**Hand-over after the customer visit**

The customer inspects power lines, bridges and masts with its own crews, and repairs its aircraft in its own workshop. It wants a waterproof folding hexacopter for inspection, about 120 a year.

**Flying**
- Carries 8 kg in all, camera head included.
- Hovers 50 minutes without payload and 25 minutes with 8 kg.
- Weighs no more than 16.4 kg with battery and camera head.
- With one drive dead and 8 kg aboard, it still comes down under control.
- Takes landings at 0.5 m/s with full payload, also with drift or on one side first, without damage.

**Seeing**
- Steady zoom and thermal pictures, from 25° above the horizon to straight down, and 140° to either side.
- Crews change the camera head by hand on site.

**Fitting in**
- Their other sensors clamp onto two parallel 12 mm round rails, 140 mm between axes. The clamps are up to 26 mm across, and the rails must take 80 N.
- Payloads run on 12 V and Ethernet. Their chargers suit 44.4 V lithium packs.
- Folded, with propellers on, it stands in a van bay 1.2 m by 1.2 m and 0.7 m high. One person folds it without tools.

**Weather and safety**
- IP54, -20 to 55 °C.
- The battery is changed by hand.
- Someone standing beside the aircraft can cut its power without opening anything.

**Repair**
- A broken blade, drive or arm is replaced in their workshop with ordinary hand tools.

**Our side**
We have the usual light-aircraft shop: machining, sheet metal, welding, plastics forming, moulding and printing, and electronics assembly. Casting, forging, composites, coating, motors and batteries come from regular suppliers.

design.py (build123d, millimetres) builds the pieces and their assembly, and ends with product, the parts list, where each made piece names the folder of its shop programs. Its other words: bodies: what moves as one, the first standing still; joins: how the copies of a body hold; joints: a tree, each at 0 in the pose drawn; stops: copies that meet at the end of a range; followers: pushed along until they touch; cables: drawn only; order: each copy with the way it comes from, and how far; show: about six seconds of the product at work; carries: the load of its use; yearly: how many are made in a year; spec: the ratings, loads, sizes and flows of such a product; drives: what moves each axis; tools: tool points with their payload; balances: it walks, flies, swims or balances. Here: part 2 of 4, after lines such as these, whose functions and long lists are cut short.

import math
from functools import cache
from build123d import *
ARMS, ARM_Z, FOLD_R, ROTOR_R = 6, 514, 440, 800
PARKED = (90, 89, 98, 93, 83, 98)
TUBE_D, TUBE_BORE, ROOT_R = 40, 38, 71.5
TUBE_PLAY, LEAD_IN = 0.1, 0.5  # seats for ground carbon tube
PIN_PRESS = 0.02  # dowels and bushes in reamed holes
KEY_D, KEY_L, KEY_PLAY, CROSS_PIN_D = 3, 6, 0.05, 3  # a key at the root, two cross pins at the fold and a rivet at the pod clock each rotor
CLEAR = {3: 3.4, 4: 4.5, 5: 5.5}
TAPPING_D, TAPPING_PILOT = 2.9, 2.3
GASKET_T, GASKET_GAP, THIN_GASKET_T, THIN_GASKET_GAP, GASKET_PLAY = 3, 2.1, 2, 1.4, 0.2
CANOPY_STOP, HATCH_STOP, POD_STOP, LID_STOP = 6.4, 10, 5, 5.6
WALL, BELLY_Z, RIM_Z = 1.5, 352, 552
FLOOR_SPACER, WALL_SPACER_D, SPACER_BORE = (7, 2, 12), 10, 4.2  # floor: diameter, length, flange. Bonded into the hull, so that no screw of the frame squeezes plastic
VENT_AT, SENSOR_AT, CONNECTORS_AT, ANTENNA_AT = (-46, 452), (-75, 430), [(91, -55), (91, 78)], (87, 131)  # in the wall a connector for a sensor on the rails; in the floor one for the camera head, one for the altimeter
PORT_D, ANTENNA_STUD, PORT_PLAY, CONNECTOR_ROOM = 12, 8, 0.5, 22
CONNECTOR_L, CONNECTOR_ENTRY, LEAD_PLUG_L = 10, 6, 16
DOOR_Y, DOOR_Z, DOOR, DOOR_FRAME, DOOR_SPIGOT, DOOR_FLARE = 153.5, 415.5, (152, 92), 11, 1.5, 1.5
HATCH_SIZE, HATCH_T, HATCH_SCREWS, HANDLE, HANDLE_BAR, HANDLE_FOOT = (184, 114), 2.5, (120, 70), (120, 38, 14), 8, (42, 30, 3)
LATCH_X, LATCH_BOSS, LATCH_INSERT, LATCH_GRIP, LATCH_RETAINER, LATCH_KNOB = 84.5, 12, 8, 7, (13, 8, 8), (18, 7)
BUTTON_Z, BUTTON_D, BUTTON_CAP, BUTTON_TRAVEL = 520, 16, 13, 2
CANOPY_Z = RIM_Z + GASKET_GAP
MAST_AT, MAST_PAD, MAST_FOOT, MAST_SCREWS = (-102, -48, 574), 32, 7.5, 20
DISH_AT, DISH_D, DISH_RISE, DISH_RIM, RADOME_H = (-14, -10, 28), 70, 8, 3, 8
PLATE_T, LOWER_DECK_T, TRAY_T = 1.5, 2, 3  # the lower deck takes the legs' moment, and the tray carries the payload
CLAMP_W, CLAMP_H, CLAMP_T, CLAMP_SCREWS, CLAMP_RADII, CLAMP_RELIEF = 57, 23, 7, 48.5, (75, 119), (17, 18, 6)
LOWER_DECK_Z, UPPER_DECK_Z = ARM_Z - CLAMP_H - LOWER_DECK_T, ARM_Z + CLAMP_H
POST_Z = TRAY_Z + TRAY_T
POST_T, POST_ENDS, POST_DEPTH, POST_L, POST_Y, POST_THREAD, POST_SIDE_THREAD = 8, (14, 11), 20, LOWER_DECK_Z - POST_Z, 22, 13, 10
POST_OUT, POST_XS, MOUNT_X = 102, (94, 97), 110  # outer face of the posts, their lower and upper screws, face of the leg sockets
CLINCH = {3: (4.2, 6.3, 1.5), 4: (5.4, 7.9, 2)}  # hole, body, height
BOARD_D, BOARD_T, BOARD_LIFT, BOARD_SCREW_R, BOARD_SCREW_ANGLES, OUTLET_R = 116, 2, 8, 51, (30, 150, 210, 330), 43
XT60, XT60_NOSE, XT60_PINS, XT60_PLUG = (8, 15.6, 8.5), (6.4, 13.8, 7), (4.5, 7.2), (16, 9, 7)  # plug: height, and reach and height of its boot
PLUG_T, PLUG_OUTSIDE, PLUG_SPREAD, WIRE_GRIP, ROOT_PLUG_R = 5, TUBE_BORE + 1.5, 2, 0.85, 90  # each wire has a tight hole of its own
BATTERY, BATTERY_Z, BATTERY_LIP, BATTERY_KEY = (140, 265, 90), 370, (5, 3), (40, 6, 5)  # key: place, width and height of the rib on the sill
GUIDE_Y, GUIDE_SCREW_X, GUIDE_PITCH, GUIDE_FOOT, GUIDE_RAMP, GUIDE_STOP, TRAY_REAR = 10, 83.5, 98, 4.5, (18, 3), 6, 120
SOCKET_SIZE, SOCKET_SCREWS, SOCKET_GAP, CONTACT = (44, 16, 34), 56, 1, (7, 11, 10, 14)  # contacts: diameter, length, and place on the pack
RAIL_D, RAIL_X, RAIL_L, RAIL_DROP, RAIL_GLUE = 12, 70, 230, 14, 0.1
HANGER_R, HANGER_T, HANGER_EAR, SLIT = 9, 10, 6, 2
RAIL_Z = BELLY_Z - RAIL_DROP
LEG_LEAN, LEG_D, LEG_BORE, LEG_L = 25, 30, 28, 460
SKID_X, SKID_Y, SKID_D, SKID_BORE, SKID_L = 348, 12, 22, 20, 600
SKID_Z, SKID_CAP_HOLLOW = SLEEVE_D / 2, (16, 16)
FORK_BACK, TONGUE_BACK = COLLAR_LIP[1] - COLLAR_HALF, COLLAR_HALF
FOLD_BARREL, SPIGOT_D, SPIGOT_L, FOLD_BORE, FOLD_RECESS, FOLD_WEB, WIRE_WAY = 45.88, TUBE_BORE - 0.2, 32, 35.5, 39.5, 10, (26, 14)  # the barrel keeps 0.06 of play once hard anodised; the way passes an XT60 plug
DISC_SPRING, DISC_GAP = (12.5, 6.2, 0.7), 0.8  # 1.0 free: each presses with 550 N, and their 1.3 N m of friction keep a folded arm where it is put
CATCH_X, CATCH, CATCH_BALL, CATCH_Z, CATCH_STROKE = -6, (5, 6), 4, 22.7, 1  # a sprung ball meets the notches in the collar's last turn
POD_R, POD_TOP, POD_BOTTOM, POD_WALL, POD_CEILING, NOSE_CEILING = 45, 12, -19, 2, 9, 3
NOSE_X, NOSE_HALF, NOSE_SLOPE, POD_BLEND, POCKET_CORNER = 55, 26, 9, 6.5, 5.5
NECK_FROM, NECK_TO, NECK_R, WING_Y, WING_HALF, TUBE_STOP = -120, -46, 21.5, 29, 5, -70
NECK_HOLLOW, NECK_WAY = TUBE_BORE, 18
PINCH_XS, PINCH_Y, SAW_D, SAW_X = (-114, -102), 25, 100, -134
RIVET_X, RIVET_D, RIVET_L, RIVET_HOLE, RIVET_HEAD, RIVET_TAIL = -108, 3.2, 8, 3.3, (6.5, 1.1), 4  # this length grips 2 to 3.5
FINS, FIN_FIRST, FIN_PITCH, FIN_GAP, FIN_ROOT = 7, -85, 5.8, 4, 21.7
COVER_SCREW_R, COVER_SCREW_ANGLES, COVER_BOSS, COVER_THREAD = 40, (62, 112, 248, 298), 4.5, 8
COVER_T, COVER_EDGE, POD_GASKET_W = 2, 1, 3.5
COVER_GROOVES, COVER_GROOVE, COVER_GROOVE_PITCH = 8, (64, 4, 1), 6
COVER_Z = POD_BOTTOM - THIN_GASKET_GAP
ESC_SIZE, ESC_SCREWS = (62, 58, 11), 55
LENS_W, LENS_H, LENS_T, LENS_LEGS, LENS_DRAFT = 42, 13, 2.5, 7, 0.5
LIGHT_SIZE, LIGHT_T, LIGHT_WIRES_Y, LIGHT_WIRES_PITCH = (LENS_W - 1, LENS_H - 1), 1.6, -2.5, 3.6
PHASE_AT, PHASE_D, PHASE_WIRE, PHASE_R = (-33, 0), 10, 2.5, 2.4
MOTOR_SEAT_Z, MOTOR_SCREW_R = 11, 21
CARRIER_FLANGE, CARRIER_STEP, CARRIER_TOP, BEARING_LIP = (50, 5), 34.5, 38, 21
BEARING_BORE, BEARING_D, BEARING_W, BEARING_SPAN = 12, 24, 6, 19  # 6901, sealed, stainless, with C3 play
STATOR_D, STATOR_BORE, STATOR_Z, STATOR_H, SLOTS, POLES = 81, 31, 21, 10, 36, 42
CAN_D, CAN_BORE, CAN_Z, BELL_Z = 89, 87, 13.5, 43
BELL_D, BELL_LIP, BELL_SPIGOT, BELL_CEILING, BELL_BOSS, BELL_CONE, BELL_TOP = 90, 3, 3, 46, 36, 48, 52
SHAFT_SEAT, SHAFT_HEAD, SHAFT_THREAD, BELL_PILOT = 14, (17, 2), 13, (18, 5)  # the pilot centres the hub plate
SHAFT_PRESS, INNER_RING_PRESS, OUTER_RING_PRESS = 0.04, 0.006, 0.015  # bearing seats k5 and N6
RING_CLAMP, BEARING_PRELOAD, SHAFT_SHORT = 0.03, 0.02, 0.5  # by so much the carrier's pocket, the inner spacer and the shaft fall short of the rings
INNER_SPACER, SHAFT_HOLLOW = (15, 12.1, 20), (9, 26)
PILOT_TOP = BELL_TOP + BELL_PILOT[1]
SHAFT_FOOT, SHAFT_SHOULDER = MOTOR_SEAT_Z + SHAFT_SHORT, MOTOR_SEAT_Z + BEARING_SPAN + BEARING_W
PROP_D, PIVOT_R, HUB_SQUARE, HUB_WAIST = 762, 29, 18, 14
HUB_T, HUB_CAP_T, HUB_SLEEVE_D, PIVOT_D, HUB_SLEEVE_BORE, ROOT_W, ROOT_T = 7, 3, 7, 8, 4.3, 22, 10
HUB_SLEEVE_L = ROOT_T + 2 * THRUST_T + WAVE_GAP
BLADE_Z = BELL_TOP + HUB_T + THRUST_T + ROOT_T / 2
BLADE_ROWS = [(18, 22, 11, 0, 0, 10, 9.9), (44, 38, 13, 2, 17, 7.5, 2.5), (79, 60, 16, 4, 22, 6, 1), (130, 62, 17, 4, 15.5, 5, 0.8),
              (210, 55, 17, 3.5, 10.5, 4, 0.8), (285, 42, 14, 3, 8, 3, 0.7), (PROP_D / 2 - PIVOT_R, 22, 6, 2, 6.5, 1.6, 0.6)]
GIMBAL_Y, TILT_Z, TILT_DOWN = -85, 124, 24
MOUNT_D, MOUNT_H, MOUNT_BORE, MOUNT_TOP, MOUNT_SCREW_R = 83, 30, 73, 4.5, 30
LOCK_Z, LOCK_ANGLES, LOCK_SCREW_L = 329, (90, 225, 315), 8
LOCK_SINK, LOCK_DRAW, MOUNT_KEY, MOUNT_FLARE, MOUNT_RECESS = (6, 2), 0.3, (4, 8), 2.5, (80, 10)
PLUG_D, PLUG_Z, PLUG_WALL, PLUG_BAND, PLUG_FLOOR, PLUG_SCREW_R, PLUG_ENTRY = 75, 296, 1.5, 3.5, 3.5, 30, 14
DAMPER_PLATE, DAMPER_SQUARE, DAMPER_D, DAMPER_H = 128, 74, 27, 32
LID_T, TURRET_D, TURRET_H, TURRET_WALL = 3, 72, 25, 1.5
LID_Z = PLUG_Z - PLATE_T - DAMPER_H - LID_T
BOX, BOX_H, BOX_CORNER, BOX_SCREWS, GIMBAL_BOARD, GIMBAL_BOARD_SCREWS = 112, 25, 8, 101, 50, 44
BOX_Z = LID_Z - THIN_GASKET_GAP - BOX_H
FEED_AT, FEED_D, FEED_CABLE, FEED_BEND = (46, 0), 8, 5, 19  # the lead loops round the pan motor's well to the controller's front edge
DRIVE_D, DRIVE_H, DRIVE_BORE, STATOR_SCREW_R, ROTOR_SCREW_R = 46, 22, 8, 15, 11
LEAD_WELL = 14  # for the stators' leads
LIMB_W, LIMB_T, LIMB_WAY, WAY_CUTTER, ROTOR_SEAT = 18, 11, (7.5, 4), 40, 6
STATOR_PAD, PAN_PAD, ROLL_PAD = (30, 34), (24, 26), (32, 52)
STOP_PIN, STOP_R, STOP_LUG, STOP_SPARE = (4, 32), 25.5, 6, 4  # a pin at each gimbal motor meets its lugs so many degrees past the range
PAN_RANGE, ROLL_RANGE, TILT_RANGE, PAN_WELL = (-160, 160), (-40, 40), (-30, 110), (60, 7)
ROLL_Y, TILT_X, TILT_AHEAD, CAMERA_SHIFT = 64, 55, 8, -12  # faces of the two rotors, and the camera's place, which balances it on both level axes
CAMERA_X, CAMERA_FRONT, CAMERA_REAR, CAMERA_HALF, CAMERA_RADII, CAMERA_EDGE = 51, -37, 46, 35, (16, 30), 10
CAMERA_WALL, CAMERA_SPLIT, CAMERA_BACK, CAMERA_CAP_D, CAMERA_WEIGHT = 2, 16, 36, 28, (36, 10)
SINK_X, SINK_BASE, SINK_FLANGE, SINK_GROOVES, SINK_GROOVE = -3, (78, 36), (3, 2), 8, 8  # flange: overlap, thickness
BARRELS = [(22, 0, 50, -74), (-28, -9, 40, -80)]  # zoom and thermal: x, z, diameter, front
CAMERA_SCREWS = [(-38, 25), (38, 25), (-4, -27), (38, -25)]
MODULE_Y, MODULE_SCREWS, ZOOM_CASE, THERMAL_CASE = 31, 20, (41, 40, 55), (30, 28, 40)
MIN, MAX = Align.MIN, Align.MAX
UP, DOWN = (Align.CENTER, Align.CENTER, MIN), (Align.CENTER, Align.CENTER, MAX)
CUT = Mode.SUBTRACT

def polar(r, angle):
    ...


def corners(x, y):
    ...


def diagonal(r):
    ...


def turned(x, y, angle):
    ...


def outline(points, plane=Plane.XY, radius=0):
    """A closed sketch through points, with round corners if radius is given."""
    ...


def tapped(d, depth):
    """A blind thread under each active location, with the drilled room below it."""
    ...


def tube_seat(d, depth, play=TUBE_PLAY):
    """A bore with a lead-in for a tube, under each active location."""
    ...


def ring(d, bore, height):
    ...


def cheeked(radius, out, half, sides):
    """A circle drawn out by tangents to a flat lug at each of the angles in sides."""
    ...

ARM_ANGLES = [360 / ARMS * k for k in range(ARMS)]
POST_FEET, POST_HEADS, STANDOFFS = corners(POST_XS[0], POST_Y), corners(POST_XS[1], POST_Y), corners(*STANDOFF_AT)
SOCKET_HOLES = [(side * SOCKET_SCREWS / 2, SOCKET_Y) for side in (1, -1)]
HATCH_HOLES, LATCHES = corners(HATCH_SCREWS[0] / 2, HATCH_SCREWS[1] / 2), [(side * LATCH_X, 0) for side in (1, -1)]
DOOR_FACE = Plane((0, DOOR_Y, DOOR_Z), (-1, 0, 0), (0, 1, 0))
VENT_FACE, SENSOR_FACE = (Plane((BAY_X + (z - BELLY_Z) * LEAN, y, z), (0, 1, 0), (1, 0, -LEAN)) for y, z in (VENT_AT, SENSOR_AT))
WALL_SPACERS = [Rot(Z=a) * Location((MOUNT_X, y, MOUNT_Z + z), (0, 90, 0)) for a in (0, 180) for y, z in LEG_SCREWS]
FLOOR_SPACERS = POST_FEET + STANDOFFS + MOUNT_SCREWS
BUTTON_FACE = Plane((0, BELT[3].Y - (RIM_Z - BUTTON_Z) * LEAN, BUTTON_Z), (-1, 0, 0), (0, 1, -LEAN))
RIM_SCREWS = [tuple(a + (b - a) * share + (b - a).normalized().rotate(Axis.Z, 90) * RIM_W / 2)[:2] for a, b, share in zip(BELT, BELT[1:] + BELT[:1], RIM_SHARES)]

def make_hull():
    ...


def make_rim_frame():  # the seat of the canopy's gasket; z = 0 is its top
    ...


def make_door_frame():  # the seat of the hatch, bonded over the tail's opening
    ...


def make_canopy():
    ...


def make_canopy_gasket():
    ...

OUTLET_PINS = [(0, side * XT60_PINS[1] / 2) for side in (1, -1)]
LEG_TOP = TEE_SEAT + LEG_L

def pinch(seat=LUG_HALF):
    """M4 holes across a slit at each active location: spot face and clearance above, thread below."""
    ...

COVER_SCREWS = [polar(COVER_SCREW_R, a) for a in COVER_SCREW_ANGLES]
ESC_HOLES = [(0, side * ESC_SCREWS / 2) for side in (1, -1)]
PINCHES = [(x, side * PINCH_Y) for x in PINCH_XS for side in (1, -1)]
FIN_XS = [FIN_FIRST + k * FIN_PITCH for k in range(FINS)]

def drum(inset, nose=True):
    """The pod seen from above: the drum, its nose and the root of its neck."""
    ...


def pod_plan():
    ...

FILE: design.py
def pod_room(nose=True, wall=POD_WALL):
    plain = drum(wall, nose)
    with BuildSketch() as sketch:
        add(plain)
        with Locations(COVER_SCREWS):
            Circle(COVER_BOSS, mode=CUT)
        ends = sketch.vertices().group_by(Axis.X)
        fillet(ends[0] + (ends[-1] if nose else []) + sketch.vertices().filter_by(lambda v: any(math.dist((v.X, v.Y), p) < COVER_BOSS + 0.01 for p in COVER_SCREWS)), POCKET_CORNER)
    return sketch.sketch


def make_pod_housing():
    plan, room, vault, neck = pod_plan(), pod_room(), pod_room(nose=False), cheeked(NECK_R, WING_Y, WING_HALF, [0, 180])
    slope = outline([(NOSE_X - NOSE_SLOPE, POD_TOP), (NOSE_X, POD_TOP), (NOSE_X, POD_TOP - NOSE_SLOPE)], Plane.XZ)
    with BuildPart() as part:
        extrude(Pos(Z=POD_BOTTOM) * plan, POD_TOP - POD_BOTTOM, (0, 0, 1))
        extrude(Plane.YZ.offset(NECK_FROM) * neck, NECK_TO - NECK_FROM, (1, 0, 0))
        extrude(slope, NOSE_HALF, both=True, mode=CUT)
        extrude(Pos(Z=POD_BOTTOM) * room, NOSE_CEILING - POD_BOTTOM, (0, 0, 1), mode=CUT)
        extrude(vault, POD_CEILING, (0, 0, 1), mode=CUT)
        with Locations((0, 0, MOTOR_SEAT_Z)):
            Cylinder(CARRIER_FLANGE[0] / 2, POD_TOP, align=UP, mode=CUT)
            Hole(BEARING_LIP / 2)
            with Locations(diagonal(MOTOR_SCREW_R)):
                Hole(CLEAR[4] / 2)
            with Locations(PHASE_AT):
                Hole(PHASE_D / 2)
        with Locations([Location((x, y, COVER_Z), (180, 0, 0)) for x, y in COVER_SCREWS]):
            Cylinder(POD_STOP / 2, THIN_GASKET_GAP, align=DOWN)
            tapped(3, COVER_THREAD)
        with Locations((NOSE_X, 0, POD_BOTTOM)):
            Box(12, LENS_W, LENS_H, align=(MAX, Align.CENTER, MIN), mode=CUT)
        with Locations(Location((NECK_FROM, 0, 0), (0, -90, 0))):
            tube_seat(TUBE_D, TUBE_STOP - NECK_FROM)
        with Locations((RIVET_X, 0, -NECK_R)):
            Hole(RIVET_HOLE / 2, NECK_R)
        with Locations(Plane.YZ.offset(NECK_FROM)):
            Cylinder(NECK_HOLLOW / 2, NECK_TO - NECK_FROM - POD_WALL, align=UP, mode=CUT)
            Cylinder(NECK_WAY / 2, NECK_TO - NECK_FROM + 2 * POD_WALL, align=UP, mode=CUT)
        with Locations([(x, side * (FIN_ROOT + 5)) for x in FIN_XS for side in (1, -1)]):
            Box(FIN_GAP, 10, 2 * NECK_R, mode=CUT)
        with Locations(PINCHES):
            pinch(WING_HALF)
        with Locations((SAW_X, 0)):
            Cylinder(SAW_D / 2, SLIT, mode=CUT)
    return part.part


GROOVE_YS = [(k - (COVER_GROOVES - 1) / 2) * COVER_GROOVE_PITCH for k in range(COVER_GROOVES)]


def make_pod_cover():  # the controller's heat sink; z = 0 is its sealing face
    plan = pod_plan()
    with BuildPart() as part:
        with BuildSketch():
            add(plan)
        extrude(amount=-COVER_T)
        chamfer(part.edges().group_by(Axis.Z)[0], COVER_EDGE)
        with BuildSketch(Plane.XY.offset(-COVER_T)):
            with Locations([(0, y) for y in GROOVE_YS]):
                SlotOverall(*COVER_GROOVE[:2])
        extrude(amount=COVER_GROOVE[2], mode=CUT)
        with Locations(COVER_SCREWS + ESC_HOLES):
            Hole(CLEAR[3] / 2)
    return part.part


def make_pod_gasket():
    plan, room = pod_plan(), pod_room(wall=POD_GASKET_W)
    with BuildPart() as part:
        with BuildSketch():
            add(plan)
            add(room, mode=CUT)
            with Locations(COVER_SCREWS):
                Circle((POD_STOP + GASKET_PLAY) / 2, mode=CUT)
        extrude(amount=THIN_GASKET_T)
    return part.part


def make_light_lens():  # z = 0 is its front; the legs carry the light board
    with BuildPart() as part:
        with BuildSketch(Plane((0, -LENS_H / 2, 0), (1, 0, 0), (0, 1, 0))):
            Rectangle(LENS_W - 0.05, LENS_T + LENS_LEGS, align=(Align.CENTER, MIN))
            with Locations((0, LENS_T)):
                Rectangle(LENS_W - 2 * LENS_T, LENS_LEGS, align=(Align.CENTER, MIN), mode=CUT)
        extrude(amount=LENS_H, taper=LENS_DRAFT)
    return part.part


def make_light_board():
    with BuildPart() as part:
        Box(*LIGHT_SIZE, LIGHT_T, align=UP)
    return part.part


def make_stator_carrier():  # its screws clamp the outer rings and their spacer between its lip and the pod
    flange, seat, bore, top = CARRIER_FLANGE[0] / 2 - 0.025, STATOR_BORE / 2 - 0.02, (BEARING_D - OUTER_RING_PRESS) / 2, MOTOR_SEAT_Z + CARRIER_FLANGE[1]
    section = outline([(bore + 0.3, MOTOR_SEAT_Z), (flange - 0.3, MOTOR_SEAT_Z), (flange, MOTOR_SEAT_Z + 0.3), (flange, top), (CARRIER_STEP / 2, top), (CARRIER_STEP / 2, STATOR_Z), (seat, STATOR_Z),
                       (seat, CARRIER_TOP - 1), (seat - 1, CARRIER_TOP), (BEARING_LIP / 2, CARRIER_TOP), (BEARING_LIP / 2, SHAFT_SHOULDER - RING_CLAMP), (bore, SHAFT_SHOULDER - RING_CLAMP), (bore, MOTOR_SEAT_Z + 0.3)], Plane.XZ)
    with BuildPart() as part:
        revolve(section, Axis.Z)
        with Locations(diagonal(MOTOR_SCREW_R)):
            Hole(4 / 2, 2 * top)  # M4
    return part.part


def make_bearing_spacer():
    return ring(BEARING_D - 0.1, BEARING_LIP, BEARING_SPAN - BEARING_W)


INNER_SPACER_L, SPACER_COLLAR = BEARING_SPAN - BEARING_W - BEARING_PRELOAD, (2, 3.5)


def make_inner_spacer():  # backs the upper inner ring while the shaft is pressed in, and sets the preload; its collar keeps it in line
    d, bore, collar = INNER_SPACER
    with BuildPart() as part:
        Cylinder(d / 2, INNER_SPACER_L, align=UP)
        with Locations((0, 0, SPACER_COLLAR[0])):
            Cylinder(collar / 2, SPACER_COLLAR[1] - SPACER_COLLAR[0], align=UP)
        Hole(bore / 2)
        chamfer(part.edges().group_by(Axis.Z)[-1].sort_by(SortBy.RADIUS)[0], 0.3)
    return part.part


HUB_SCREWS = corners(HUB_SQUARE / 2, HUB_SQUARE / 2)
PIVOTS = [(PIVOT_R, 0), (-PIVOT_R, 0)]


def make_motor_bell():
    r, spigot, pilot, bore, low = BELL_D / 2, CAN_BORE / 2 - 0.025, BELL_PILOT[0] / 2 - 0.05, SHAFT_SEAT / 2, BELL_Z - BELL_SPIGOT
    section = outline([(bore, BELL_CEILING), (BELL_BOSS / 2, BELL_CEILING), (spigot - 2, BELL_Z + 1.2), (spigot - 2, low), (spigot - 0.4, low), (spigot, low + 0.4), (spigot, BELL_Z), (r, BELL_Z), (r, BELL_Z + BELL_LIP - 0.6),
                       (r - 0.6, BELL_Z + BELL_LIP), (BELL_BOSS / 2 + 2, BELL_CONE), (BELL_BOSS / 2, BELL_TOP), (pilot, BELL_TOP), (pilot, PILOT_TOP - 0.4), (pilot - 0.4, PILOT_TOP),
                       (bore + 0.4, PILOT_TOP), (bore, PILOT_TOP - 0.4)], Plane.XZ)
    with BuildPart() as part:
        revolve(section, Axis.Z)
        with Locations(HUB_SCREWS):
            Hole(4 / 2, 2 * BELL_TOP)  # M4
    return part.part


def make_motor_shaft():
    journal, seat, head, top = (BEARING_BORE + INNER_RING_PRESS) / 2, (SHAFT_SEAT + SHAFT_PRESS) / 2, SHAFT_HEAD[0] / 2, PILOT_TOP + SHAFT_HEAD[1]
    section = outline([(0, SHAFT_FOOT), (journal - 0.5, SHAFT_FOOT), (journal, SHAFT_FOOT + 0.5), (journal, SHAFT_SHOULDER), (seat - 0.3, SHAFT_SHOULDER), (seat, SHAFT_SHOULDER + 0.3),
                       (seat, PILOT_TOP), (head, PILOT_TOP), (head, top - 0.4), (head - 0.4, top), (0, top)], Plane.XZ)
    with BuildPart() as part:
        revolve(section, Axis.Z)
        with Locations(Location((0, 0, SHAFT_FOOT), (180, 0, 0))):
            tapped(5, SHAFT_THREAD)
        with Locations((0, 0, top)):
            Hole(SHAFT_HOLLOW[0] / 2, SHAFT_HOLLOW[1])
    return part.part


def hub_plan():
    waist = outline(corners(HUB_WAIST, HUB_WAIST)[:2] + [(-PIVOT_R, ROOT_W / 2 - 2), (-PIVOT_R, 2 - ROOT_W / 2)] + corners(HUB_WAIST, HUB_WAIST)[2:] + [(PIVOT_R, 2 - ROOT_W / 2), (PIVOT_R, ROOT_W / 2 - 2)])
    with BuildSketch() as sketch:
        add(waist)
        with Locations(PIVOTS):
            Circle(ROOT_W / 2 - 2)
    return sketch.sketch


def make_hub_plate():
    plan = hub_plan()
    with BuildPart() as part:
        extrude(plan, HUB_T, (0, 0, 1))
        Hole(BELL_PILOT[0] / 2)
        with Locations(HUB_SCREWS):
            Hole(CLEAR[4] / 2)
        with Locations(PIVOTS):
            Hole(4 / 2)  # M4
    return part.part


def make_hub_cap():
    plan = hub_plan()
    with BuildPart() as part:
        extrude(plan, HUB_CAP_T, (0, 0, 1))
        Hole(BELL_PILOT[0] / 2 - 3)
        with Locations(HUB_SCREWS + PIVOTS):
            Hole(CLEAR[4] / 2)
    return part.part


def make_hub_sleeve():
    return ring(HUB_SLEEVE_D, HUB_SLEEVE_BORE, HUB_SLEEVE_L)


def make_pivot_sleeve():
    return ring(PIVOT_D - 0.1, HUB_SLEEVE_BORE, HUB_SLEEVE_L)


def aerofoil(x, chord, lead_y, lead_z, angle, thick, edge, hand):
    """One section of a blade, with its leading edge high."""
    def at(along, high):
        y, z = turned(-along * chord, high, angle)
        return x, hand * (lead_y + y), lead_z + z
    stations, swell = (0, 0.1, 0.3, 0.65, 1), (0, 0.72, 1, 0.66, 0)
    back, face = ([at(s, side * edge / 2 + share * k * (thick - edge)) for s, k in zip(stations, swell)] for side, share in ((1, 0.85), (-1, -0.15)))
    return Face(Wire([Edge.make_spline(back, parameters=stations), Edge.make_line(back[-1], face[-1]), Edge.make_spline(face, parameters=stations), Edge.make_line(face[0], back[0])]))


def make_blade(hand):
    """30 x 11 inch; hand 1 turns anticlockwise, seen from above."""
    sections = [aerofoil(*row, hand) for row in BLADE_ROWS]
    with BuildPart() as part:
        with BuildSketch():
            Circle(ROOT_W / 2)
            Rectangle(BLADE_ROWS[0][0], ROOT_W, align=(MIN, Align.CENTER))
            Circle(PIVOT_D / 2, mode=CUT)
        extrude(amount=ROOT_T / 2, both=True)
        loft([aerofoil(BLADE_ROWS[0][0] - 1, ROOT_W - 0.4, ROOT_W / 2 - 0.2, 0, 0, ROOT_T - 0.3, ROOT_T - 0.6, hand), *sections[1:3]], ruled=True)
        loft(sections[2:])
    return part.part


# Gimbal

PLUG_SHOULDER = BELLY_Z - MOUNT_H - PLUG_Z
MOUNT_KEY_Z = PLUG_Z + PLUG_SHOULDER + PLUG_ENTRY - MOUNT_KEY[0]
KEY_SLOT = (MOUNT_KEY[0] + 0.2, PLUG_ENTRY - MOUNT_KEY[0] / 2 + 0.5)


def make_payload_socket():  # z = 0 on the belly; the plug enters only with its pin in the flared slot
    r, bore, recess, half = MOUNT_D / 2, MOUNT_BORE / 2, MOUNT_RECESS[0] / 2, KEY_SLOT[0] / 2
    section = outline([(MOUNT_SCREW_R - 5, 0), (r, 0), (r, 1 - MOUNT_H), (r - 1, -MOUNT_H), (bore + 0.6, -MOUNT_H), (bore, 0.6 - MOUNT_H), (bore, -MOUNT_TOP - MOUNT_RECESS[1]),
                       (recess, -MOUNT_TOP - MOUNT_RECESS[1]), (recess, -MOUNT_TOP), (MOUNT_SCREW_R - 5, -MOUNT_TOP)], Plane.XZ)
    flank = [(half + MOUNT_FLARE, -MOUNT_H), (half, MOUNT_FLARE - MOUNT_H), (half, KEY_SLOT[1] - MOUNT_H)]
    slot = outline(flank + [(-y, z) for y, z in flank[::-1]], Plane.YZ)
    with BuildPart() as part:
        revolve(section, Axis.Z)
        extrude(slot, MOUNT_D, (-1, 0, 0), mode=CUT)
        with Locations(diagonal(MOUNT_SCREW_R)):
            Hole(4 / 2)  # M4
        with Locations([Plane((*polar(r, a), LOCK_Z - BELLY_Z), z_dir=(*polar(1, a), 0)) for a in LOCK_ANGLES]):
            Hole(5 / 2, 8)  # M5
    return part.part


def make_payload_plug():  # three cone-pointed screws bear on the upper flanks of its countersinks, and draw its shoulder up tight
    r, spigot, top = PLUG_D / 2, MOUNT_BORE / 2 - 0.05, PLUG_SHOULDER + PLUG_ENTRY
    section = outline([(PLUG_SCREW_R - 4, 0), (r - 1, 0), (r, 1), (r, PLUG_SHOULDER), (spigot, PLUG_SHOULDER), (spigot, top - 0.6), (spigot - 0.6, top), (spigot - PLUG_BAND, top),
                       (spigot - PLUG_BAND, PLUG_SHOULDER - PLUG_WALL), (r - PLUG_WALL, PLUG_SHOULDER - PLUG_WALL), (r - PLUG_WALL, PLUG_FLOOR), (PLUG_SCREW_R - 4, PLUG_FLOOR)], Plane.XZ)
    with BuildPart() as part:
        revolve(section, Axis.Z)
        with Locations(diagonal(PLUG_SCREW_R)):
            Hole(3 / 2)  # M3
        with Locations([Plane((*polar(spigot, a), LOCK_Z - LOCK_DRAW - PLUG_Z), z_dir=(*polar(1, a), 0)) for a in LOCK_ANGLES]):
            CounterSinkHole(LOCK_SINK[1] / 2, LOCK_SINK[0] / 2, 2 * PLUG_BAND, 90)
        with Locations(Location((-spigot, 0, MOUNT_KEY_Z - PLUG_Z), (0, -90, 0))):
            Hole((MOUNT_KEY[0] - PIN_PRESS) / 2, 2 * PLUG_BAND)
    return part.part


DAMPERS, BOX_HOLES = corners(DAMPER_SQUARE / 2, DAMPER_SQUARE / 2), corners(BOX_SCREWS / 2, BOX_SCREWS / 2)
GIMBAL_BOARD_HOLES = corners(GIMBAL_BOARD_SCREWS / 2, GIMBAL_BOARD_SCREWS / 2)
BOX_FLOOR, PAN_SEAT, BOARD_BOSS = 2.5, 4, 18


def lug_angles(limits):
    """Where the two lugs stand that a stop pin meets just outside a range."""
    beyond = STOP_SPARE + 2 * math.degrees(math.asin((STOP_PIN[0] + STOP_LUG) / 4 / STOP_R))
    return limits[0] - beyond, limits[1] + beyond


def make_damper_plate():
    with BuildPart() as part:
        with BuildSketch():
            RectangleRounded(DAMPER_PLATE, DAMPER_PLATE, 5)
            with PolarLocations(DAMPER_PLATE / 2 + 22, 4):
                Circle(36, mode=CUT)
            Circle(PLUG_SCREW_R - 4, mode=CUT)
            with Locations(diagonal(PLUG_SCREW_R)):
                Circle(CLEAR[3] / 2, mode=CUT)
            with Locations(DAMPERS):
                Circle(CLEAR[4] / 2, mode=CUT)
        extrude(amount=PLATE_T)
    return part.part


def make_gimbal_lid():
    with BuildPart() as part:
        with BuildSketch():
            RectangleRounded(BOX, BOX, BOX_CORNER)
        extrude(amount=LID_T)
        Cylinder(TURRET_D / 2, LID_T + TURRET_H, align=UP)
        Cylinder(TURRET_D / 2 - TURRET_WALL, LID_T + TURRET_H - TURRET_WALL, align=UP, mode=CUT)
        with Locations(BOX_HOLES):
            Cylinder(LID_STOP / 2, THIN_GASKET_GAP, align=DOWN)
        for spots, d in ((DAMPERS, CLEAR[4]), (BOX_HOLES, CLEAR[3]), ([FEED_AT], FEED_D)):
            with Locations(spots):
                Hole(d / 2)
    return part.part


def make_lid_gasket():
    with BuildPart() as part:
        with BuildSketch():
            RectangleRounded(BOX, BOX, BOX_CORNER)
            RectangleRounded(BOX - 7, BOX - 7, BOX_CORNER, mode=CUT)
            with Locations(BOX_HOLES):
                Circle(4.4)
                Circle((LID_STOP + GASKET_PLAY) / 2, mode=CUT)
        extrude(amount=THIN_GASKET_T)
    return part.part


def make_gimbal_box():
    with BuildPart() as part:
        with BuildSketch():
            RectangleRounded(BOX, BOX, BOX_CORNER)
        extrude(amount=BOX_H)
        chamfer(part.edges().group_by(Axis.Z)[0], 2)
        with BuildSketch(Plane.XY.offset(BOX_FLOOR)):
            RectangleRounded(BOX - 4, BOX - 4, BOX_CORNER - 2)
            with Locations(BOX_HOLES):
                Circle(4.5, mode=CUT)
        extrude(amount=BOX_H, mode=CUT)
        with Locations([(x, y, BOARD_BOSS) for x, y in GIMBAL_BOARD_HOLES]):
            Cylinder(3.3, BOARD_BOSS - BOX_FLOOR, align=DOWN)
        Cylinder(PAN_WELL[0] / 2 + BOX_FLOOR, PAN_WELL[1] + PAN_SEAT, align=UP)
        with BuildSketch():  # the pan motor's well, with the lug that stops it
            Circle(PAN_WELL[0] / 2)
            for angle in lug_angles(PAN_RANGE):
                with Locations(Rot(Z=angle - 90) * Pos(X=STOP_R - STOP_LUG / 2)):
                    SlotOverall(3 * STOP_LUG, STOP_LUG, align=(MIN, Align.CENTER), mode=CUT)
            Circle(DRIVE_D / 2 + 0.4)
        extrude(amount=PAN_WELL[1], mode=CUT)
        for holes, top, depth in ((GIMBAL_BOARD_HOLES, BOARD_BOSS, 9), (BOX_HOLES, BOX_H, 10)):
            with Locations([(x, y, top) for x, y in holes]):
                Cylinder(TAPPING_PILOT / 2, depth, align=DOWN, mode=CUT)
        Hole(LEAD_WELL / 2)
        with Locations(diagonal(STATOR_SCREW_R)):
            Hole(CLEAR[3] / 2)
    return part.part


def limb_pad(size):
    """A motor's pad, its corners cut back to the limb's width."""
    with BuildSketch() as sketch:
        Rectangle(*size)
        chamfer(sketch.vertices(), (size[0] - LIMB_W) / 2)
    return sketch.sketch


def way_route(reach, drop, bend):
    """Where the middle of the cutter runs that grooves a limb's back for the leads: points (y, z), and the radius between them."""
    off = WAY_CUTTER / 2 - LIMB_WAY[1]
    return [(0, off), (reach + LIMB_T + off, off), (reach + LIMB_T + off, -drop)], bend + off


def gimbal_limb(reach, drop, bend, pad, tail):
    """An elbow from a rotor's face (z = 0, the motor above) out along y and down to the pad of the next stator, which has the stop pin above it."""
    back, foot, stator = reach + LIMB_T, -drop - STATOR_PAD[1] / 2, Plane((0, reach, -drop), (1, 0, 0), (0, -1, 0))
    side = outline([(-tail, 0), (-tail, -LIMB_T), (reach, -LIMB_T), (reach, foot), (back, foot), (back, 0)])
    rotor_pad, stator_pad, (route, radius) = limb_pad(pad), stator * limb_pad(STATOR_PAD), way_route(reach, drop, bend)
    with BuildLine() as way:
        FilletPolyline(*route, radius=radius)
    with BuildPart() as part:
        with BuildSketch(Plane.YZ) as profile:
            add(side)
            fillet(profile.vertices().sort_by_distance((back, 0))[0], bend)
            fillet(profile.vertices().sort_by_distance((reach, -LIMB_T))[0], bend - LIMB_T)
        extrude(amount=LIMB_W / 2, both=True)
        extrude(rotor_pad, LIMB_T, (0, 0, -1))
        extrude(stator_pad, LIMB_T, (0, 1, 0))
        with BuildSketch(Plane.YZ):  # the leads are potted in this groove
            SlotArc(way.wire(), WAY_CUTTER)
        extrude(amount=LIMB_WAY[0] / 2, both=True, mode=CUT)
        for face, r, well, depth in ((Plane.XY, ROTOR_SCREW_R, DRIVE_BORE, LIMB_T - 4), (stator, STATOR_SCREW_R, LEAD_WELL, LIMB_T)):
            with Locations(face):
                Hole(well / 2, depth)
                with Locations(diagonal(r)):
                    Hole(CLEAR[3] / 2, LIMB_T)
        with Locations(stator * Pos(Y=STOP_R), *[Pos(Y=-STOP_R)] * (tail > STOP_R + STOP_PIN[0] / 2)):
            Hole((STOP_PIN[0] - PIN_PRESS) / 2, LIMB_T)
    return part.part


PAN_Z = BOX_Z + PAN_WELL[1] - DRIVE_H
PAN_LIMB, ROLL_LIMB = (ROLL_Y + DRIVE_H, PAN_Z - TILT_Z, 60), (CAMERA_SHIFT + TILT_X + DRIVE_H, ROLL_Y + TILT_AHEAD, 41)


def make_pan_arm():  # its tail carries the pan axis's stop pin
    return gimbal_limb(*PAN_LIMB, PAN_PAD, STOP_R + 5)


def make_roll_yoke():  # the long edges of its pad meet the pan arm's pin at 45 degrees of roll
    return gimbal_limb(*ROLL_LIMB, ROLL_PAD, ROLL_PAD[1] / 2)

def camera_body(inset):
    """The camera head with its two barrels; it tilts about x and looks along -y."""
    with BuildPart() as part:
        with BuildSketch(Plane.YZ) as side:
            with Locations(((CAMERA_FRONT + CAMERA_REAR) / 2, 0)):
                Rectangle(CAMERA_REAR - CAMERA_FRONT - 2 * inset, 2 * (CAMERA_HALF - inset))
            fillet(side.vertices().group_by(Axis.X)[0], CAMERA_RADII[0] - inset)
            fillet(side.vertices().group_by(Axis.X)[-1], CAMERA_RADII[1] - inset)
        extrude(amount=CAMERA_X - inset, both=True)
        fillet(part.edges().filter_by(lambda e: abs(e.center().X) > 1), CAMERA_EDGE - inset)
        split(bisect_by=Plane.XZ.offset(inset - CAMERA_BACK))
        for x, z, d, front in BARRELS:
            with Locations(Location((x, 0, z), (90, 0, 0))):
                Cylinder(d / 2 - inset, -front - 4, align=UP)
                with Locations((0, 0, -front - 4)):
                    Cone(d / 2 - inset, d / 2 - 3 if not inset else d / 2 - 5, 4 if not inset else 1, align=UP)
    return part.part


@cache
def camera_skin():
    skin, room = camera_body(0), camera_body(CAMERA_WALL)
    with BuildPart() as part:
        add(skin)
        add(room, mode=CUT)
    return part.part


SPLIT = Plane((0, CAMERA_SPLIT, 0), (1, 0, 0), (0, -1, 0))
MODULE_FACE = SPLIT.offset(CAMERA_SPLIT - MODULE_Y)
MODULE_HOLES = [(x + side * MODULE_SCREWS / 2, z) for x, z, _, _ in BARRELS for side in (1, -1)]
COVER_SEAT = 4


def make_camera_shell():
    skin = camera_skin()
    with BuildPart() as part:
        add(skin)
        split(bisect_by=SPLIT)
        with Locations(SPLIT), Locations(CAMERA_SCREWS):
            Cylinder(3.5, 12, align=UP)
            Cylinder(TAPPING_PILOT / 2, 10, align=UP, mode=CUT)
        for x, z in CAMERA_SCREWS:  # a rib ties each boss to the wall
            with Locations((x, CAMERA_SPLIT - 6, math.copysign(abs(z) + 2.5, z))):
                Box(3, 12, CAMERA_HALF - abs(z) - 3.5, align=UP if z > 0 else DOWN)
        with Locations(Plane.YZ.offset(TILT_X)), Locations((-TILT_AHEAD, 0)):
            Cylinder(ROTOR_SCREW_R + 4.5, ROTOR_SEAT, align=DOWN)
            Cylinder(DRIVE_BORE / 2, ROTOR_SEAT + 1, align=DOWN, mode=CUT)
            with Locations(diagonal(ROTOR_SCREW_R)):
                Cylinder(CLEAR[3] / 2, ROTOR_SEAT + 1, align=DOWN, mode=CUT)
            with Locations([polar(STOP_R, -angle) for angle in lug_angles(TILT_RANGE)]):
                Cylinder(STOP_LUG / 2, TILT_X - CAMERA_X + 1, align=DOWN)
        with Locations(Plane.YZ.offset(-CAMERA_X)), Locations((-TILT_AHEAD, 0)):
            Cylinder(CAMERA_CAP_D / 2, 3 * CAMERA_WALL, mode=CUT)  # way for the driver
        for x, z, d, front in BARRELS:
            with Locations(Location((x, front, z), (90, 0, 0))):
                Cylinder(d / 2 - 6.5, 6, align=DOWN, mode=CUT)
                Cylinder(d / 2 - 5 + 0.1, 2, align=DOWN, mode=CUT)
    return part.part


def make_camera_cover():
    skin, solid = camera_skin(), camera_body(1)
    with BuildPart() as bosses:
        with Locations(SPLIT), Locations(CAMERA_SCREWS):
            Cylinder(4.5, 30, align=DOWN)
        add(solid, mode=Mode.INTERSECT)
    with BuildPart() as part:
        add(skin)
        split(bisect_by=SPLIT.offset(-THIN_GASKET_GAP), keep=Keep.BOTTOM)  # the bosses are the gasket's stops
        add(bosses.part)
        with Locations(SPLIT), Locations(CAMERA_SCREWS):
            Cylinder(CLEAR[3] / 2, 40, align=DOWN, mode=CUT)
            with Locations((0, 0, -COVER_SEAT)):
                Cylinder(3.1, 40, align=DOWN, mode=CUT)
        with BuildSketch(MODULE_FACE):
            with Locations((SINK_X, 0)):
                RectangleRounded(SINK_BASE[0] + 0.4, SINK_BASE[1] + 0.4, 5.2)
        extrude(amount=MODULE_Y - CAMERA_REAR, mode=CUT)
    return part.part


SINK_T = CAMERA_BACK - MODULE_Y + SINK_FLANGE[1]
SINK_GROOVE_XS = [SINK_X + (k - (SINK_GROOVES - 1) / 2) * MODULE_SCREWS / 2 for k in range(SINK_GROOVES)]


def make_camera_heat_sink():  # both cameras lie on z = 0; it carries their heat through the cover, and its weight balances the lenses
    with BuildPart() as part:
        with BuildSketch(Pos(SINK_X, 0)):
            RectangleRounded(*SINK_BASE, 5)
        extrude(amount=MODULE_Y - CAMERA_BACK)
        with BuildSketch(Pos(SINK_X, 0, MODULE_Y - CAMERA_BACK)):
            RectangleRounded(*(size + 2 * SINK_FLANGE[0] for size in SINK_BASE), 5 + SINK_FLANGE[0])
        extrude(amount=CAMERA_BACK - CAMERA_REAR)
        with Locations([(x, 0, -SINK_T) for x in SINK_GROOVE_XS]):
            Box(SINK_GROOVE, 2 * SINK_BASE[1], CAMERA_REAR, align=DOWN, mode=CUT)
        with Locations(MODULE_HOLES):
            Hole(CLEAR[3] / 2)
    return part.part


def make_camera_gasket():
    with BuildPart() as part:
        with BuildSketch() as plan:
            RectangleRounded(2 * CAMERA_X, 2 * CAMERA_HALF, CAMERA_EDGE)
            offset(plan.sketch, -CAMERA_WALL - 0.4, mode=CUT)
        extrude(amount=THIN_GASKET_T)
    return part.part


def make_camera_cap():  # counterweight to the tilt motor; faced to trim the roll axis
    with BuildPart() as part:
        Cylinder(CAMERA_WEIGHT[0] / 2, CAMERA_WEIGHT[1], align=UP)
        chamfer(part.edges().group_by(Axis.Z)[-1], 1)
        Cylinder(CAMERA_CAP_D / 2 - 0.1, CAMERA_WALL + 1, align=DOWN)
        chamfer(part.edges().group_by(Axis.Z)[0], LEAD_IN)
    return part.part


# Bought parts

def button_screw(d, length):  # ISO 7380
    head, high = {3: (5.7, 1.65), 4: (7.6, 2.2), 5: (9.5, 2.75)}[d]
    section = outline([(0, -length), (d / 2, -length), (d / 2, 0), (head / 2, 0), (head / 2, 0.2 * high), (0.4 * head, 0.65 * high), (0.22 * head, high), (0, high)], Plane.XZ)
    with BuildPart() as part:
        revolve(section, Axis.Z)
    return part.part


def plain_screw(d, length, head, high):
    with BuildPart() as part:
        Cylinder(head / 2, high, align=UP)
        Cylinder(d / 2, length, align=DOWN)
    return part.part


def plain_stud(d, length):
    with BuildPart() as part:
        Cylinder(d / 2, length, align=UP)
        chamfer(part.edges().group_by(Axis.Z)[-1], 0.35)
    return part.part


def cap_screw(d, length):  # ISO 4762
    return plain_screw(d, length, {3: 5.5, 4: 7}[d], d)


def dowel(d, length):  # ISO 2338, ISO 8734
    with BuildPart() as part:
        Cylinder(d / 2, length, align=UP)
        chamfer(part.edges().filter_by(GeomType.CIRCLE), d / 10)
    return part.part


def arm_tube(length, holes, notch=0):
    """It lies along x. holes: place, diameter and direction of each hole through its wall; notch: how far from its end the key sits."""
    with BuildPart() as part:
        with Locations(Plane.YZ):
            Cylinder(TUBE_D / 2, length, align=UP)
            chamfer(part.edges().filter_by(GeomType.CIRCLE), 0.3)
            Hole(TUBE_BORE / 2)
        for x, d, direction in holes:
            with Locations(Plane((x, 0, 0), z_dir=direction)):
                Cylinder(d / 2, TUBE_D, align=UP, mode=CUT)
        if notch:
            with BuildSketch():
                SlotCenterToCenter(2 * notch, KEY_D + KEY_PLAY)
            extrude(amount=TUBE_D, mode=CUT)
    return part.part


def make_floor_spacer():
    d, length, flange = FLOOR_SPACER
    with BuildPart() as part:
        Cylinder(d / 2, length, align=UP)
        with Locations((0, 0, WALL)):
            Cylinder(flange / 2, length - WALL, align=UP)
        Hole(SPACER_BORE / 2)
    return part.part


def make_disc_spring():  # as fitted
    (d, bore, thick), rise = DISC_SPRING, DISC_GAP - DISC_SPRING[2]
    section = outline([(d / 2, 0), (d / 2, thick), (bore / 2, DISC_GAP), (bore / 2, rise)], Plane.XZ)
    with BuildPart() as part:
        revolve(section, Axis.Z)
    return part.part


CATCH_BALL_Z = CATCH_STROKE - CATCH_BALL / 2


def make_catch_case():  # z = 0 at its mouth
    with BuildPart() as part:
        Cylinder(CATCH[0] / 2, CATCH[1], align=DOWN)
        Hole(CATCH_BALL / 2 + 0.02, CATCH_BALL)
    return part.part


def make_catch_ball():
    with BuildPart() as part:
        Sphere(CATCH_BALL / 2)
    return part.part


def make_rivet():  # as set; z = 0 under its head
    r, grip = RIVET_HOLE / 2, NECK_R - TUBE_BORE / 2 + 0.1
    section = outline([(0, -grip - RIVET_TAIL), (r, -grip - RIVET_TAIL), (r, -grip - 2), (r + 0.5, -grip - 1), (r, -grip), (r, 0), (RIVET_HEAD[0] / 2, 0), (RIVET_HEAD[0] / 2, 0.3), (r, RIVET_HEAD[1]), (0, RIVET_HEAD[1])], Plane.XZ)
    with BuildPart() as part:
        revolve(section, Axis.Z)
    return part.part


LOCK_SCREW_R = MOUNT_BORE / 2 - 0.05 - LOCK_SINK[0] / 2 + LOCK_DRAW + 0.5 + LOCK_SCREW_L  # its head stays clear of the socket


def make_thumb_screw():
    section = outline([(0, -LOCK_SCREW_L), (0.5, -LOCK_SCREW_L), (5 / 2, 2 - LOCK_SCREW_L), (5 / 2, 0), (9, 0), (9, 7), (0, 7)], Plane.XZ)
    with BuildPart() as part:
        revolve(section, Axis.Z)
    return part.part


def thin_nut(d, flats, high):  # ISO 4035
    with BuildPart() as part:
        with BuildSketch():
            RegularPolygon(flats / 2, 6, major_radius=False)
            Circle(d / 2, mode=CUT)
        extrude(amount=high)
    return part.part


def insert(d, length):
    with BuildPart() as part:
        Cylinder(d / 2 + 0.5, length, align=DOWN)
        Hole(d / 2)
    return part.part


LATCH_SEAT = HATCH_T + HANDLE_FOOT[2]
LATCH_L = LATCH_RETAINER[1] + LATCH_SEAT + GASKET_GAP + LATCH_GRIP


def make_latch_retainer():  # z = 0 on the handle's foot
    d, high, shank = LATCH_RETAINER
    with BuildPart() as part:
        Cylinder(d / 2, high, align=UP)
        Cylinder(shank / 2 + 0.02, LATCH_SEAT - 0.5, align=DOWN)
        Hole(CLEAR[5] / 2)
    return part.part


def make_button_case():  # z = 0 on its sealing washer
    with BuildPart() as part:
        Cone(BUTTON_D / 2 + 2, BUTTON_D / 2 + 1, 2.5, align=UP)
        Cylinder(BUTTON_D / 2, 24, align=DOWN)
        with Locations((0, 0, -BUTTON_TRAVEL)):
            Cylinder(BUTTON_CAP / 2 + 0.1, 10, align=UP, mode=CUT)
    return part.part


def make_button():
    with BuildPart() as part:
        Cylinder(BUTTON_CAP / 2, 5, align=UP)
        fillet(part.edges().group_by(Axis.Z)[-1], 1)
    return part.part


def make_motor_outlet():  # z = 0 on the board
    with BuildPart() as part:
        Box(*XT60, align=UP)
        with Locations((0, 0, XT60[2])):
            Box(*XT60_NOSE, align=UP)
        with Locations(OUTLET_PINS):
            Cylinder(XT60_PINS[0] / 2 - 0.1, BOARD_T + 1, align=DOWN)
    return part.part


def make_motor_plug():  # z = 0 at its mouth; the leads leave along x
    high, reach, boot = XT60_PLUG
    with BuildPart() as part:
        Box(*XT60[:2], high, align=UP)
        with Locations((0, 0, high)):
            Box(reach, XT60[1], boot, align=(MIN, Align.CENTER, MAX))
        Box(*(size - PIN_PRESS for size in XT60_NOSE[:2]), XT60_NOSE[2], align=UP, mode=CUT)
    return part.part


def lock_nut():  # ISO 10511 M3
    nut = thin_nut(3, 5.5, 2.4)
    with BuildPart() as part:
        add(nut)
        Cylinder(2.6, 4, align=UP)
        Hole(3 / 2)
    return part.part


def grommet(hole, bore, flange, thick, length):  # z = 0 on the wall's face
    with BuildPart() as part:
        Cylinder(flange / 2, thick, align=UP)
        Cylinder(hole / 2 + 0.15, length, align=DOWN)
        Hole(bore / 2)
    return part.part


PHASES = [polar(PHASE_R, angle) for angle in (0, 120, 240)]


def make_phase_seal():  # z = 0 on the wall's face
    with BuildPart() as part:
        Cylinder(PHASE_D / 2 + 1.5, 1, align=UP)
        Cylinder(PHASE_D / 2 + 0.3, POD_TOP - POD_CEILING, align=DOWN)
        with Locations(PHASES):
            Hole(round(WIRE_GRIP * PHASE_WIRE, 1) / 2)
    return part.part


def clinch_nut(d):
    hole, body, high = CLINCH[d]
    with BuildPart() as part:
        Cylinder(body / 2, high, align=UP)
        Cylinder(hole / 2, 0.9, align=DOWN)
        Hole(d / 2)
    return part.part


def o_ring(bore, cord):
    with BuildPart() as part:
        Torus((bore + cord) / 2, cord / 2)
    return part.part


def block(size, radius=2):
    with BuildPart() as part:
        with BuildSketch():
            RectangleRounded(*size[:2], radius)
        extrude(amount=size[2])
    return part.part


def make_stator():
    yoke = STATOR_D / 2 - 12
    with BuildPart() as part:
        with BuildSketch(Plane.XY.offset(STATOR_Z)):
            Circle(yoke)
            with PolarLocations((yoke + STATOR_BORE / 2) / 2, 6):
                Circle(3.5, mode=CUT)
            Circle(STATOR_BORE / 2, mode=CUT)
            with PolarLocations(STATOR_D / 2, SLOTS):
                Rectangle(13, 2.8, align=(MAX, Align.CENTER))
        extrude(amount=STATOR_H)
        with Locations((0, 0, STATOR_Z + STATOR_H / 2)), PolarLocations(yoke + 5.5, SLOTS):
            Box(9, 4.8, STATOR_H + 5)  # coils
    return part.part


def make_magnet_rotor():
    with BuildPart() as part:
        with Locations((0, 0, CAN_Z)):
            Cylinder(CAN_D / 2, BELL_Z - CAN_Z, align=UP)
            Hole(CAN_BORE / 2)
        with Locations((0, 0, STATOR_Z + STATOR_H / 2)), PolarLocations(STATOR_D / 2 + 0.5, POLES):
            Box(2.7, 4.8, STATOR_H + 1, align=(MIN, Align.CENTER, Align.CENTER))
    return part.part


def make_esc():
    with BuildPart() as part:
        with BuildSketch():
            RectangleRounded(ESC_SIZE[0], ESC_SIZE[1] - 14, 5)
            SlotOverall(ESC_SCREWS + 7, 10, rotation=90)
        extrude(amount=ESC_SIZE[2])
        with Locations(ESC_HOLES):
            Cylinder(3 / 2, 8, align=UP, mode=CUT)
    return part.part


CONTACTS = [Location((side * CONTACT[2], 0, CONTACT[3]), (90, 0, 0)) for side in (1, -1)]
PACK_SCREWS = [(x, BATTERY[1], DOOR_Z - BATTERY_Z + z) for x, z in HATCH_HOLES]


def make_battery():
    (w, length, h), (key_x, key_w, key_h) = BATTERY, BATTERY_KEY
    with BuildPart() as part:
        Box(w + 2 * BATTERY_LIP[0], length - DOOR_FRAME - GASKET_GAP, BATTERY_LIP[1], align=(Align.CENTER, MIN, MIN))
        chamfer(part.edges().filter_by(Axis.Z).group_by(Axis.Y)[0], BATTERY_LIP[0] - 1)  # lead-in
        Box(w, length, h, align=(Align.CENTER, MIN, MIN))
        fillet(part.edges().filter_by(Axis.Y).group_by(Axis.Z)[-1], 6)
        with Locations((key_x, 0)):
            Box(key_w + 2, length, key_h + 1, align=(Align.CENTER, MIN, MIN), mode=CUT)
        with Locations(CONTACTS):
            Cylinder(CONTACT[0] / 2, CONTACT[1], align=UP)
        with Locations([Location(at, (90, 0, 0)) for at in PACK_SCREWS]):
            Cylinder(4 / 2, 9, align=UP, mode=CUT)
    return part.part


def make_battery_socket():
    with BuildPart() as part:
        Box(*SOCKET_SIZE, align=UP)
        Box(SOCKET_SCREWS + 10, SOCKET_SIZE[1], GUIDE_FOOT, align=UP)
        with Locations([(x, 0) for x, _ in SOCKET_HOLES]):
            Hole(CLEAR[3] / 2)
        with Locations((0, SOCKET_SIZE[1] / 2, BATTERY_Z - POST_Z)), Locations(CONTACTS):
            Cylinder(CONTACT[0] / 2, CONTACT[1] + 1, align=UP, mode=CUT)
    return part.part


def make_connector():  # z = 0 on its sealing washer
    with BuildPart() as part:
        with BuildSketch():
            RegularPolygon(7.5, 6, major_radius=False)
        extrude(amount=3.5)
        Cylinder(PORT_D / 2, CONNECTOR_L, align=DOWN)
        Cylinder(7.2, CONNECTOR_L, align=UP)
        with Locations((0, 0, CONNECTOR_L)):
            Cylinder(PORT_D / 2, CONNECTOR_ENTRY, align=DOWN, mode=CUT)
    return part.part


def make_lead_plug():  # z = 0 on the connector's mouth
    with BuildPart() as part:
        Cylinder(PORT_D / 2, CONNECTOR_ENTRY - 0.5, align=DOWN)
        Cylinder(7.5, LEAD_PLUG_L / 2, align=UP)
        Cone(7, 4.5, LEAD_PLUG_L, align=UP)
    return part.part


def make_connector_cap():  # z = 0 on the connector's mouth
    with BuildPart() as part:
        Cylinder(PORT_D / 2, CONNECTOR_ENTRY - 0.5, align=DOWN)
        Cylinder(7.2, 4, align=UP)
    return part.part


def make_vent():
    with BuildPart() as part:
        with BuildSketch():
            RegularPolygon(8.5, 6, major_radius=False)
        extrude(amount=3)
        Cylinder(8, 7, align=UP)
        Cylinder(PORT_D / 2, 10, align=DOWN)
        Cylinder(3, 10, align=DOWN, mode=CUT)
    return part.part


ANTENNA_L, ANTENNA_D, ANTENNA_LEAN = 205, 14, 6


def make_antenna():
    with BuildPart() as part:
        Cylinder(ANTENNA_STUD / 2, 9, align=UP)
        Cylinder(6, 18, align=DOWN)
        with Locations(Location((0, 0, -20), (0, -ANTENNA_LEAN, 0))):
            Sphere(ANTENNA_D / 2 + 0.5)
            Cone(ANTENNA_D / 2 + 0.5, ANTENNA_D / 2 - 1, ANTENNA_L, align=DOWN)
    return part.part


ALTIMETER_Y = 38


def make_altimeter():  # the rail's axis is y
    with BuildPart() as part:
        with Locations((12, 0, RAIL_DROP - 2.5)):
            Box(44, 54, 42, align=DOWN)
        fillet(part.edges().filter_by(Axis.Z) + part.edges().group_by(Axis.Z)[0], 12)
        with Locations(Rot(X=90)):
            Hole(RAIL_D / 2)
        Box(20, 60, RAIL_D - 1, align=(MAX, Align.CENTER, Align.CENTER), mode=CUT)  # mouth of the clip
    return part.part


def make_damper():
    r = DAMPER_D / 2
    with BuildPart() as part:
        with BuildSketch(Plane.XZ):
            with BuildLine():
                Polyline((r - 4, 5), (r - 4, 3), (r - 2, 3), (r - 2, 0), (0, 0), (0, DAMPER_H), (r - 2, DAMPER_H), (r - 2, DAMPER_H - 3), (r - 4, DAMPER_H - 3), (r - 4, DAMPER_H - 5))
                ThreePointArc((r - 4, DAMPER_H - 5), (r, DAMPER_H / 2), (r - 4, 5))
            make_face()
        revolve(axis=Axis.Z)
        with Locations(Pos(Z=DAMPER_H), Rot(X=180)):
            Cylinder(4 / 2, 7, align=DOWN, mode=CUT)
    return part.part


def make_drive_half(screw_r):  # z = 0 is the mounting face of a gimbal motor's stator or rotor
    with BuildPart() as part:
        Cylinder(DRIVE_D / 2, DRIVE_H / 2 - 0.15, align=UP)
        Cylinder(8, DRIVE_H / 2, align=UP)
        Hole(DRIVE_BORE / 2)
        with Locations(diagonal(screw_r)):
            Cylinder(3 / 2, 7, align=UP, mode=CUT)
    return part.part


def make_gimbal_board():
    with BuildPart() as part:
        Box(GIMBAL_BOARD, GIMBAL_BOARD, 1.6, align=UP)
        Box(GIMBAL_BOARD - 16, GIMBAL_BOARD - 6, 7, align=UP)
        with Locations(GIMBAL_BOARD_HOLES):
            Hole(3.2 / 2)
    return part.part


def make_camera_module(barrel, case):  # z = 0 is its back
    with BuildPart() as part:
        Box(*case, align=UP)
        Cylinder(barrel[2] / 2 - 5, MODULE_Y - barrel[3] - 5, align=UP)
        with Locations([(side * MODULE_SCREWS / 2, 0) for side in (1, -1)]):
            Cylinder(3 / 2, 7, align=UP, mode=CUT)
    return part.part


def make_window(barrel):
    with BuildPart() as part:
        Cylinder(barrel[2] / 2 - 5, 2, align=DOWN)
    return part.part


# Places

FLIP, ALONG_X, ALONG_Y = Rot(X=180), Rot(Y=90), Rot(X=-90)
HANDS = [1 - 2 * (k % 2) for k in range(ARMS)]
AT_ARM = [Pos(Z=ARM_Z) * Rot(Z=a) for a in ARM_ANGLES]
AT_FOLD = [arm * Pos(X=FOLD_R) for arm in AT_ARM]
AT_POD = [arm * Pos(X=ROTOR_R) for arm in AT_ARM]
AT_ROTOR = [pod * Rot(Z=a) for pod, a in zip(AT_POD, PARKED)]
AT_BLADE = [[rotor * Rot(Z=a) * Pos(PIVOT_R, 0, BLADE_Z) for a in (0, 180)] for rotor in AT_ROTOR]
AT_LENS = [pod * Plane((NOSE_X, 0, POD_BOTTOM + LENS_H / 2), (0, 1, 0), (1, 0, 0)).location for pod in AT_POD]
AT_TEE = [Location((side * SKID_X, 0, SKID_Z), (0, -side * LEG_LEAN, 0)) for side in (1, -1)]
AT_LEG = [Rot(Z=a) * AT_TEE[0] * Pos(Z=LEG_TOP) for a in (0, 180)]
AT_SKID_END = [Pos(side * SKID_X, SKID_Y, SKID_Z) * Rot(X=-90 * end) * Pos(Z=SKID_L / 2) for side in (1, -1) for end in (1, -1)]
AT_HANGER = [Plane((math.copysign(RAIL_X, x), y, RAIL_Z), (x, 0, 0), (0, -x, 0)).location for x, y in STANDOFFS]
AT_HATCH, AT_BUTTON = DOOR_FACE.offset(GASKET_GAP).location, BUTTON_FACE.location
AT_POST = [Rot(Z=a) * Pos(POST_OUT, y, POST_Z) * Rot(X=90) for a in (0, 180) for y in (POST_Y, -POST_Y)]
AT_VENT, AT_CONNECTOR = VENT_FACE.location, [Pos(*at, BELLY_Z) * Rot(Z=30) * FLIP for at in CONNECTORS_AT] + [SENSOR_FACE.location]
AT_DISH = Pos(MAST_AT) * Pos(DISH_AT)
AT_GIMBAL = Pos(Y=GIMBAL_Y)
AT_CROSS = AT_GIMBAL * Pos(Z=TILT_Z)
AT_YOKE = AT_CROSS * Plane((0, ROLL_Y, 0), (0, 0, 1), (0, 1, 0)).location
AT_TILT = AT_CROSS * Pos(Y=-TILT_AHEAD)
AT_CAMERA = AT_TILT * Pos(X=CAMERA_SHIFT) * Rot(X=TILT_DOWN) * Pos(Y=TILT_AHEAD)
AT_STATOR = [AT_GIMBAL * Pos(Z=PAN_Z + DRIVE_H) * FLIP, AT_CROSS * Pos(Y=ROLL_Y + DRIVE_H) * Rot(X=90), AT_TILT * Pos(X=ROLL_LIMB[0]) * Rot(Y=-90)]
AT_DRIVE = [AT_GIMBAL * Pos(Z=PAN_Z), AT_YOKE, AT_CAMERA * Pos(TILT_X, -TILT_AHEAD) * ALONG_X]
AT_STOP_PIN = [AT_DRIVE[0] * Pos(0, -STOP_R, -LIMB_T), *(at * Pos(0, reach + LIMB_T - LIMB_WAY[1], STOP_R - drop) * Rot(X=90) for at, (reach, drop, _) in zip(AT_DRIVE, (PAN_LIMB, ROLL_LIMB)))]
AT_THUMB = [AT_GIMBAL * Rot(Z=a) * Pos(LOCK_SCREW_R, 0, LOCK_Z) * ALONG_X for a in LOCK_ANGLES]
AT_MODULE = [AT_CAMERA * Location((x, MODULE_Y, z), (90, 0, 0)) for x, z, _, _ in BARRELS]
AT_WINDOW = [AT_CAMERA * Location((x, front, z), (90, 0, 0)) for x, z, _, front in BARRELS]
AVIONICS_Z = UPPER_DECK_Z + PLATE_T
BRIDGE_TOP = AVIONICS_Z + PLATE_T
AT_BAY = [Rot(Z=a) * Pos(sum(CLAMP_RADII) / 2, 0, AVIONICS_Z) for a in ARM_ANGLES]
INNER_L, OUTER_L = FOLD_R + FORK_BACK - ROOT_R, ROTOR_R + TUBE_STOP - FOLD_R - TONGUE_BACK
KEY_NOTCH = CLAMP_RADII[0] - ROOT_R
INNER_HOLES = [(INNER_L - SPIGOT_L / 2, CROSS_PIN_D, (0, side, 0)) for side in (1, -1)]
OUTER_HOLES = [*((SPIGOT_L / 2, CROSS_PIN_D, (0, side, 0)) for side in (1, -1)), (OUTER_L + RIVET_X - TUBE_STOP, RIVET_HOLE, (0, 0, -1))]
CONTROLLER, CONTROLLER_PAD, REGULATOR, RADIO, RECEIVER, ENCODER = (46, 60, 24), 4, (24, 46, 12), (28, 60, 15), (38, 38, 9), (38, 38, 10)
RADIO_BAY, RADIO_REGULATOR_BAY, AVIONICS_BAYS, PAYLOAD_BAY = 0, 1, (2, 3), 5
ENCODER_Z = LID_Z + LID_T + TURRET_H - TURRET_WALL - ENCODER[2]
FC_EDGES = [min(CONTROLLER[0] / 2 / abs(x), CONTROLLER[1] / 2 / max(abs(y), 0.01)) for x, y in (polar(1, a) for a in ARM_ANGLES)]
NECK_PLUG_X = NECK_TO - POD_WALL - PLUG_T
BEARING_ZS = (MOTOR_SEAT_Z, MOTOR_SEAT_Z + BEARING_SPAN)
HUB_CAP_Z = BELL_TOP + HUB_T + HUB_SLEEVE_L


def each(piece, places, spots=((0, 0),), z=0, turn=Location()):
    """A copy at each spot of each place."""
    return [place * Pos(x, y, z) * turn * piece for place in places for x, y in spots]


HERE = [Location()]

if __name__ == "__main__":
    m3 = {length: button_screw(3, length) for length in (6, 8, 10, 12, 16)}
    m4 = {length: button_screw(4, length) for length in (8, 10, 12, 16, 20, 22, 30)}
    tapping, port_nut = {length: plain_screw(TAPPING_D, length, 5.6, 2.2) for length in (9.5, 13)}, thin_nut(PORT_D, 18, 6)
    assembly = Compound(children=[
        Location() * make_hull(),  # Hull-1
        Pos(Z=RIM_Z) * make_rim_frame(),  # Rim frame-1
        Location() * make_door_frame(),  # Door frame-1
        Pos(Z=CANOPY_Z) * make_canopy(),  # Canopy-1
        Pos(Z=CANOPY_Z - GASKET_T) * make_canopy_gasket(),  # Canopy gasket-1
        *each(make_floor_spacer(), HERE, FLOOR_SPACERS, BELLY_Z),  # Floor spacer
        *each(ring(WALL_SPACER_D, SPACER_BORE, MOUNT_X - POST_OUT), WALL_SPACERS, turn=FLIP),  # Wall spacer
        *each(insert(3, 5), HERE, RIM_SCREWS, RIM_Z),  # Canopy insert
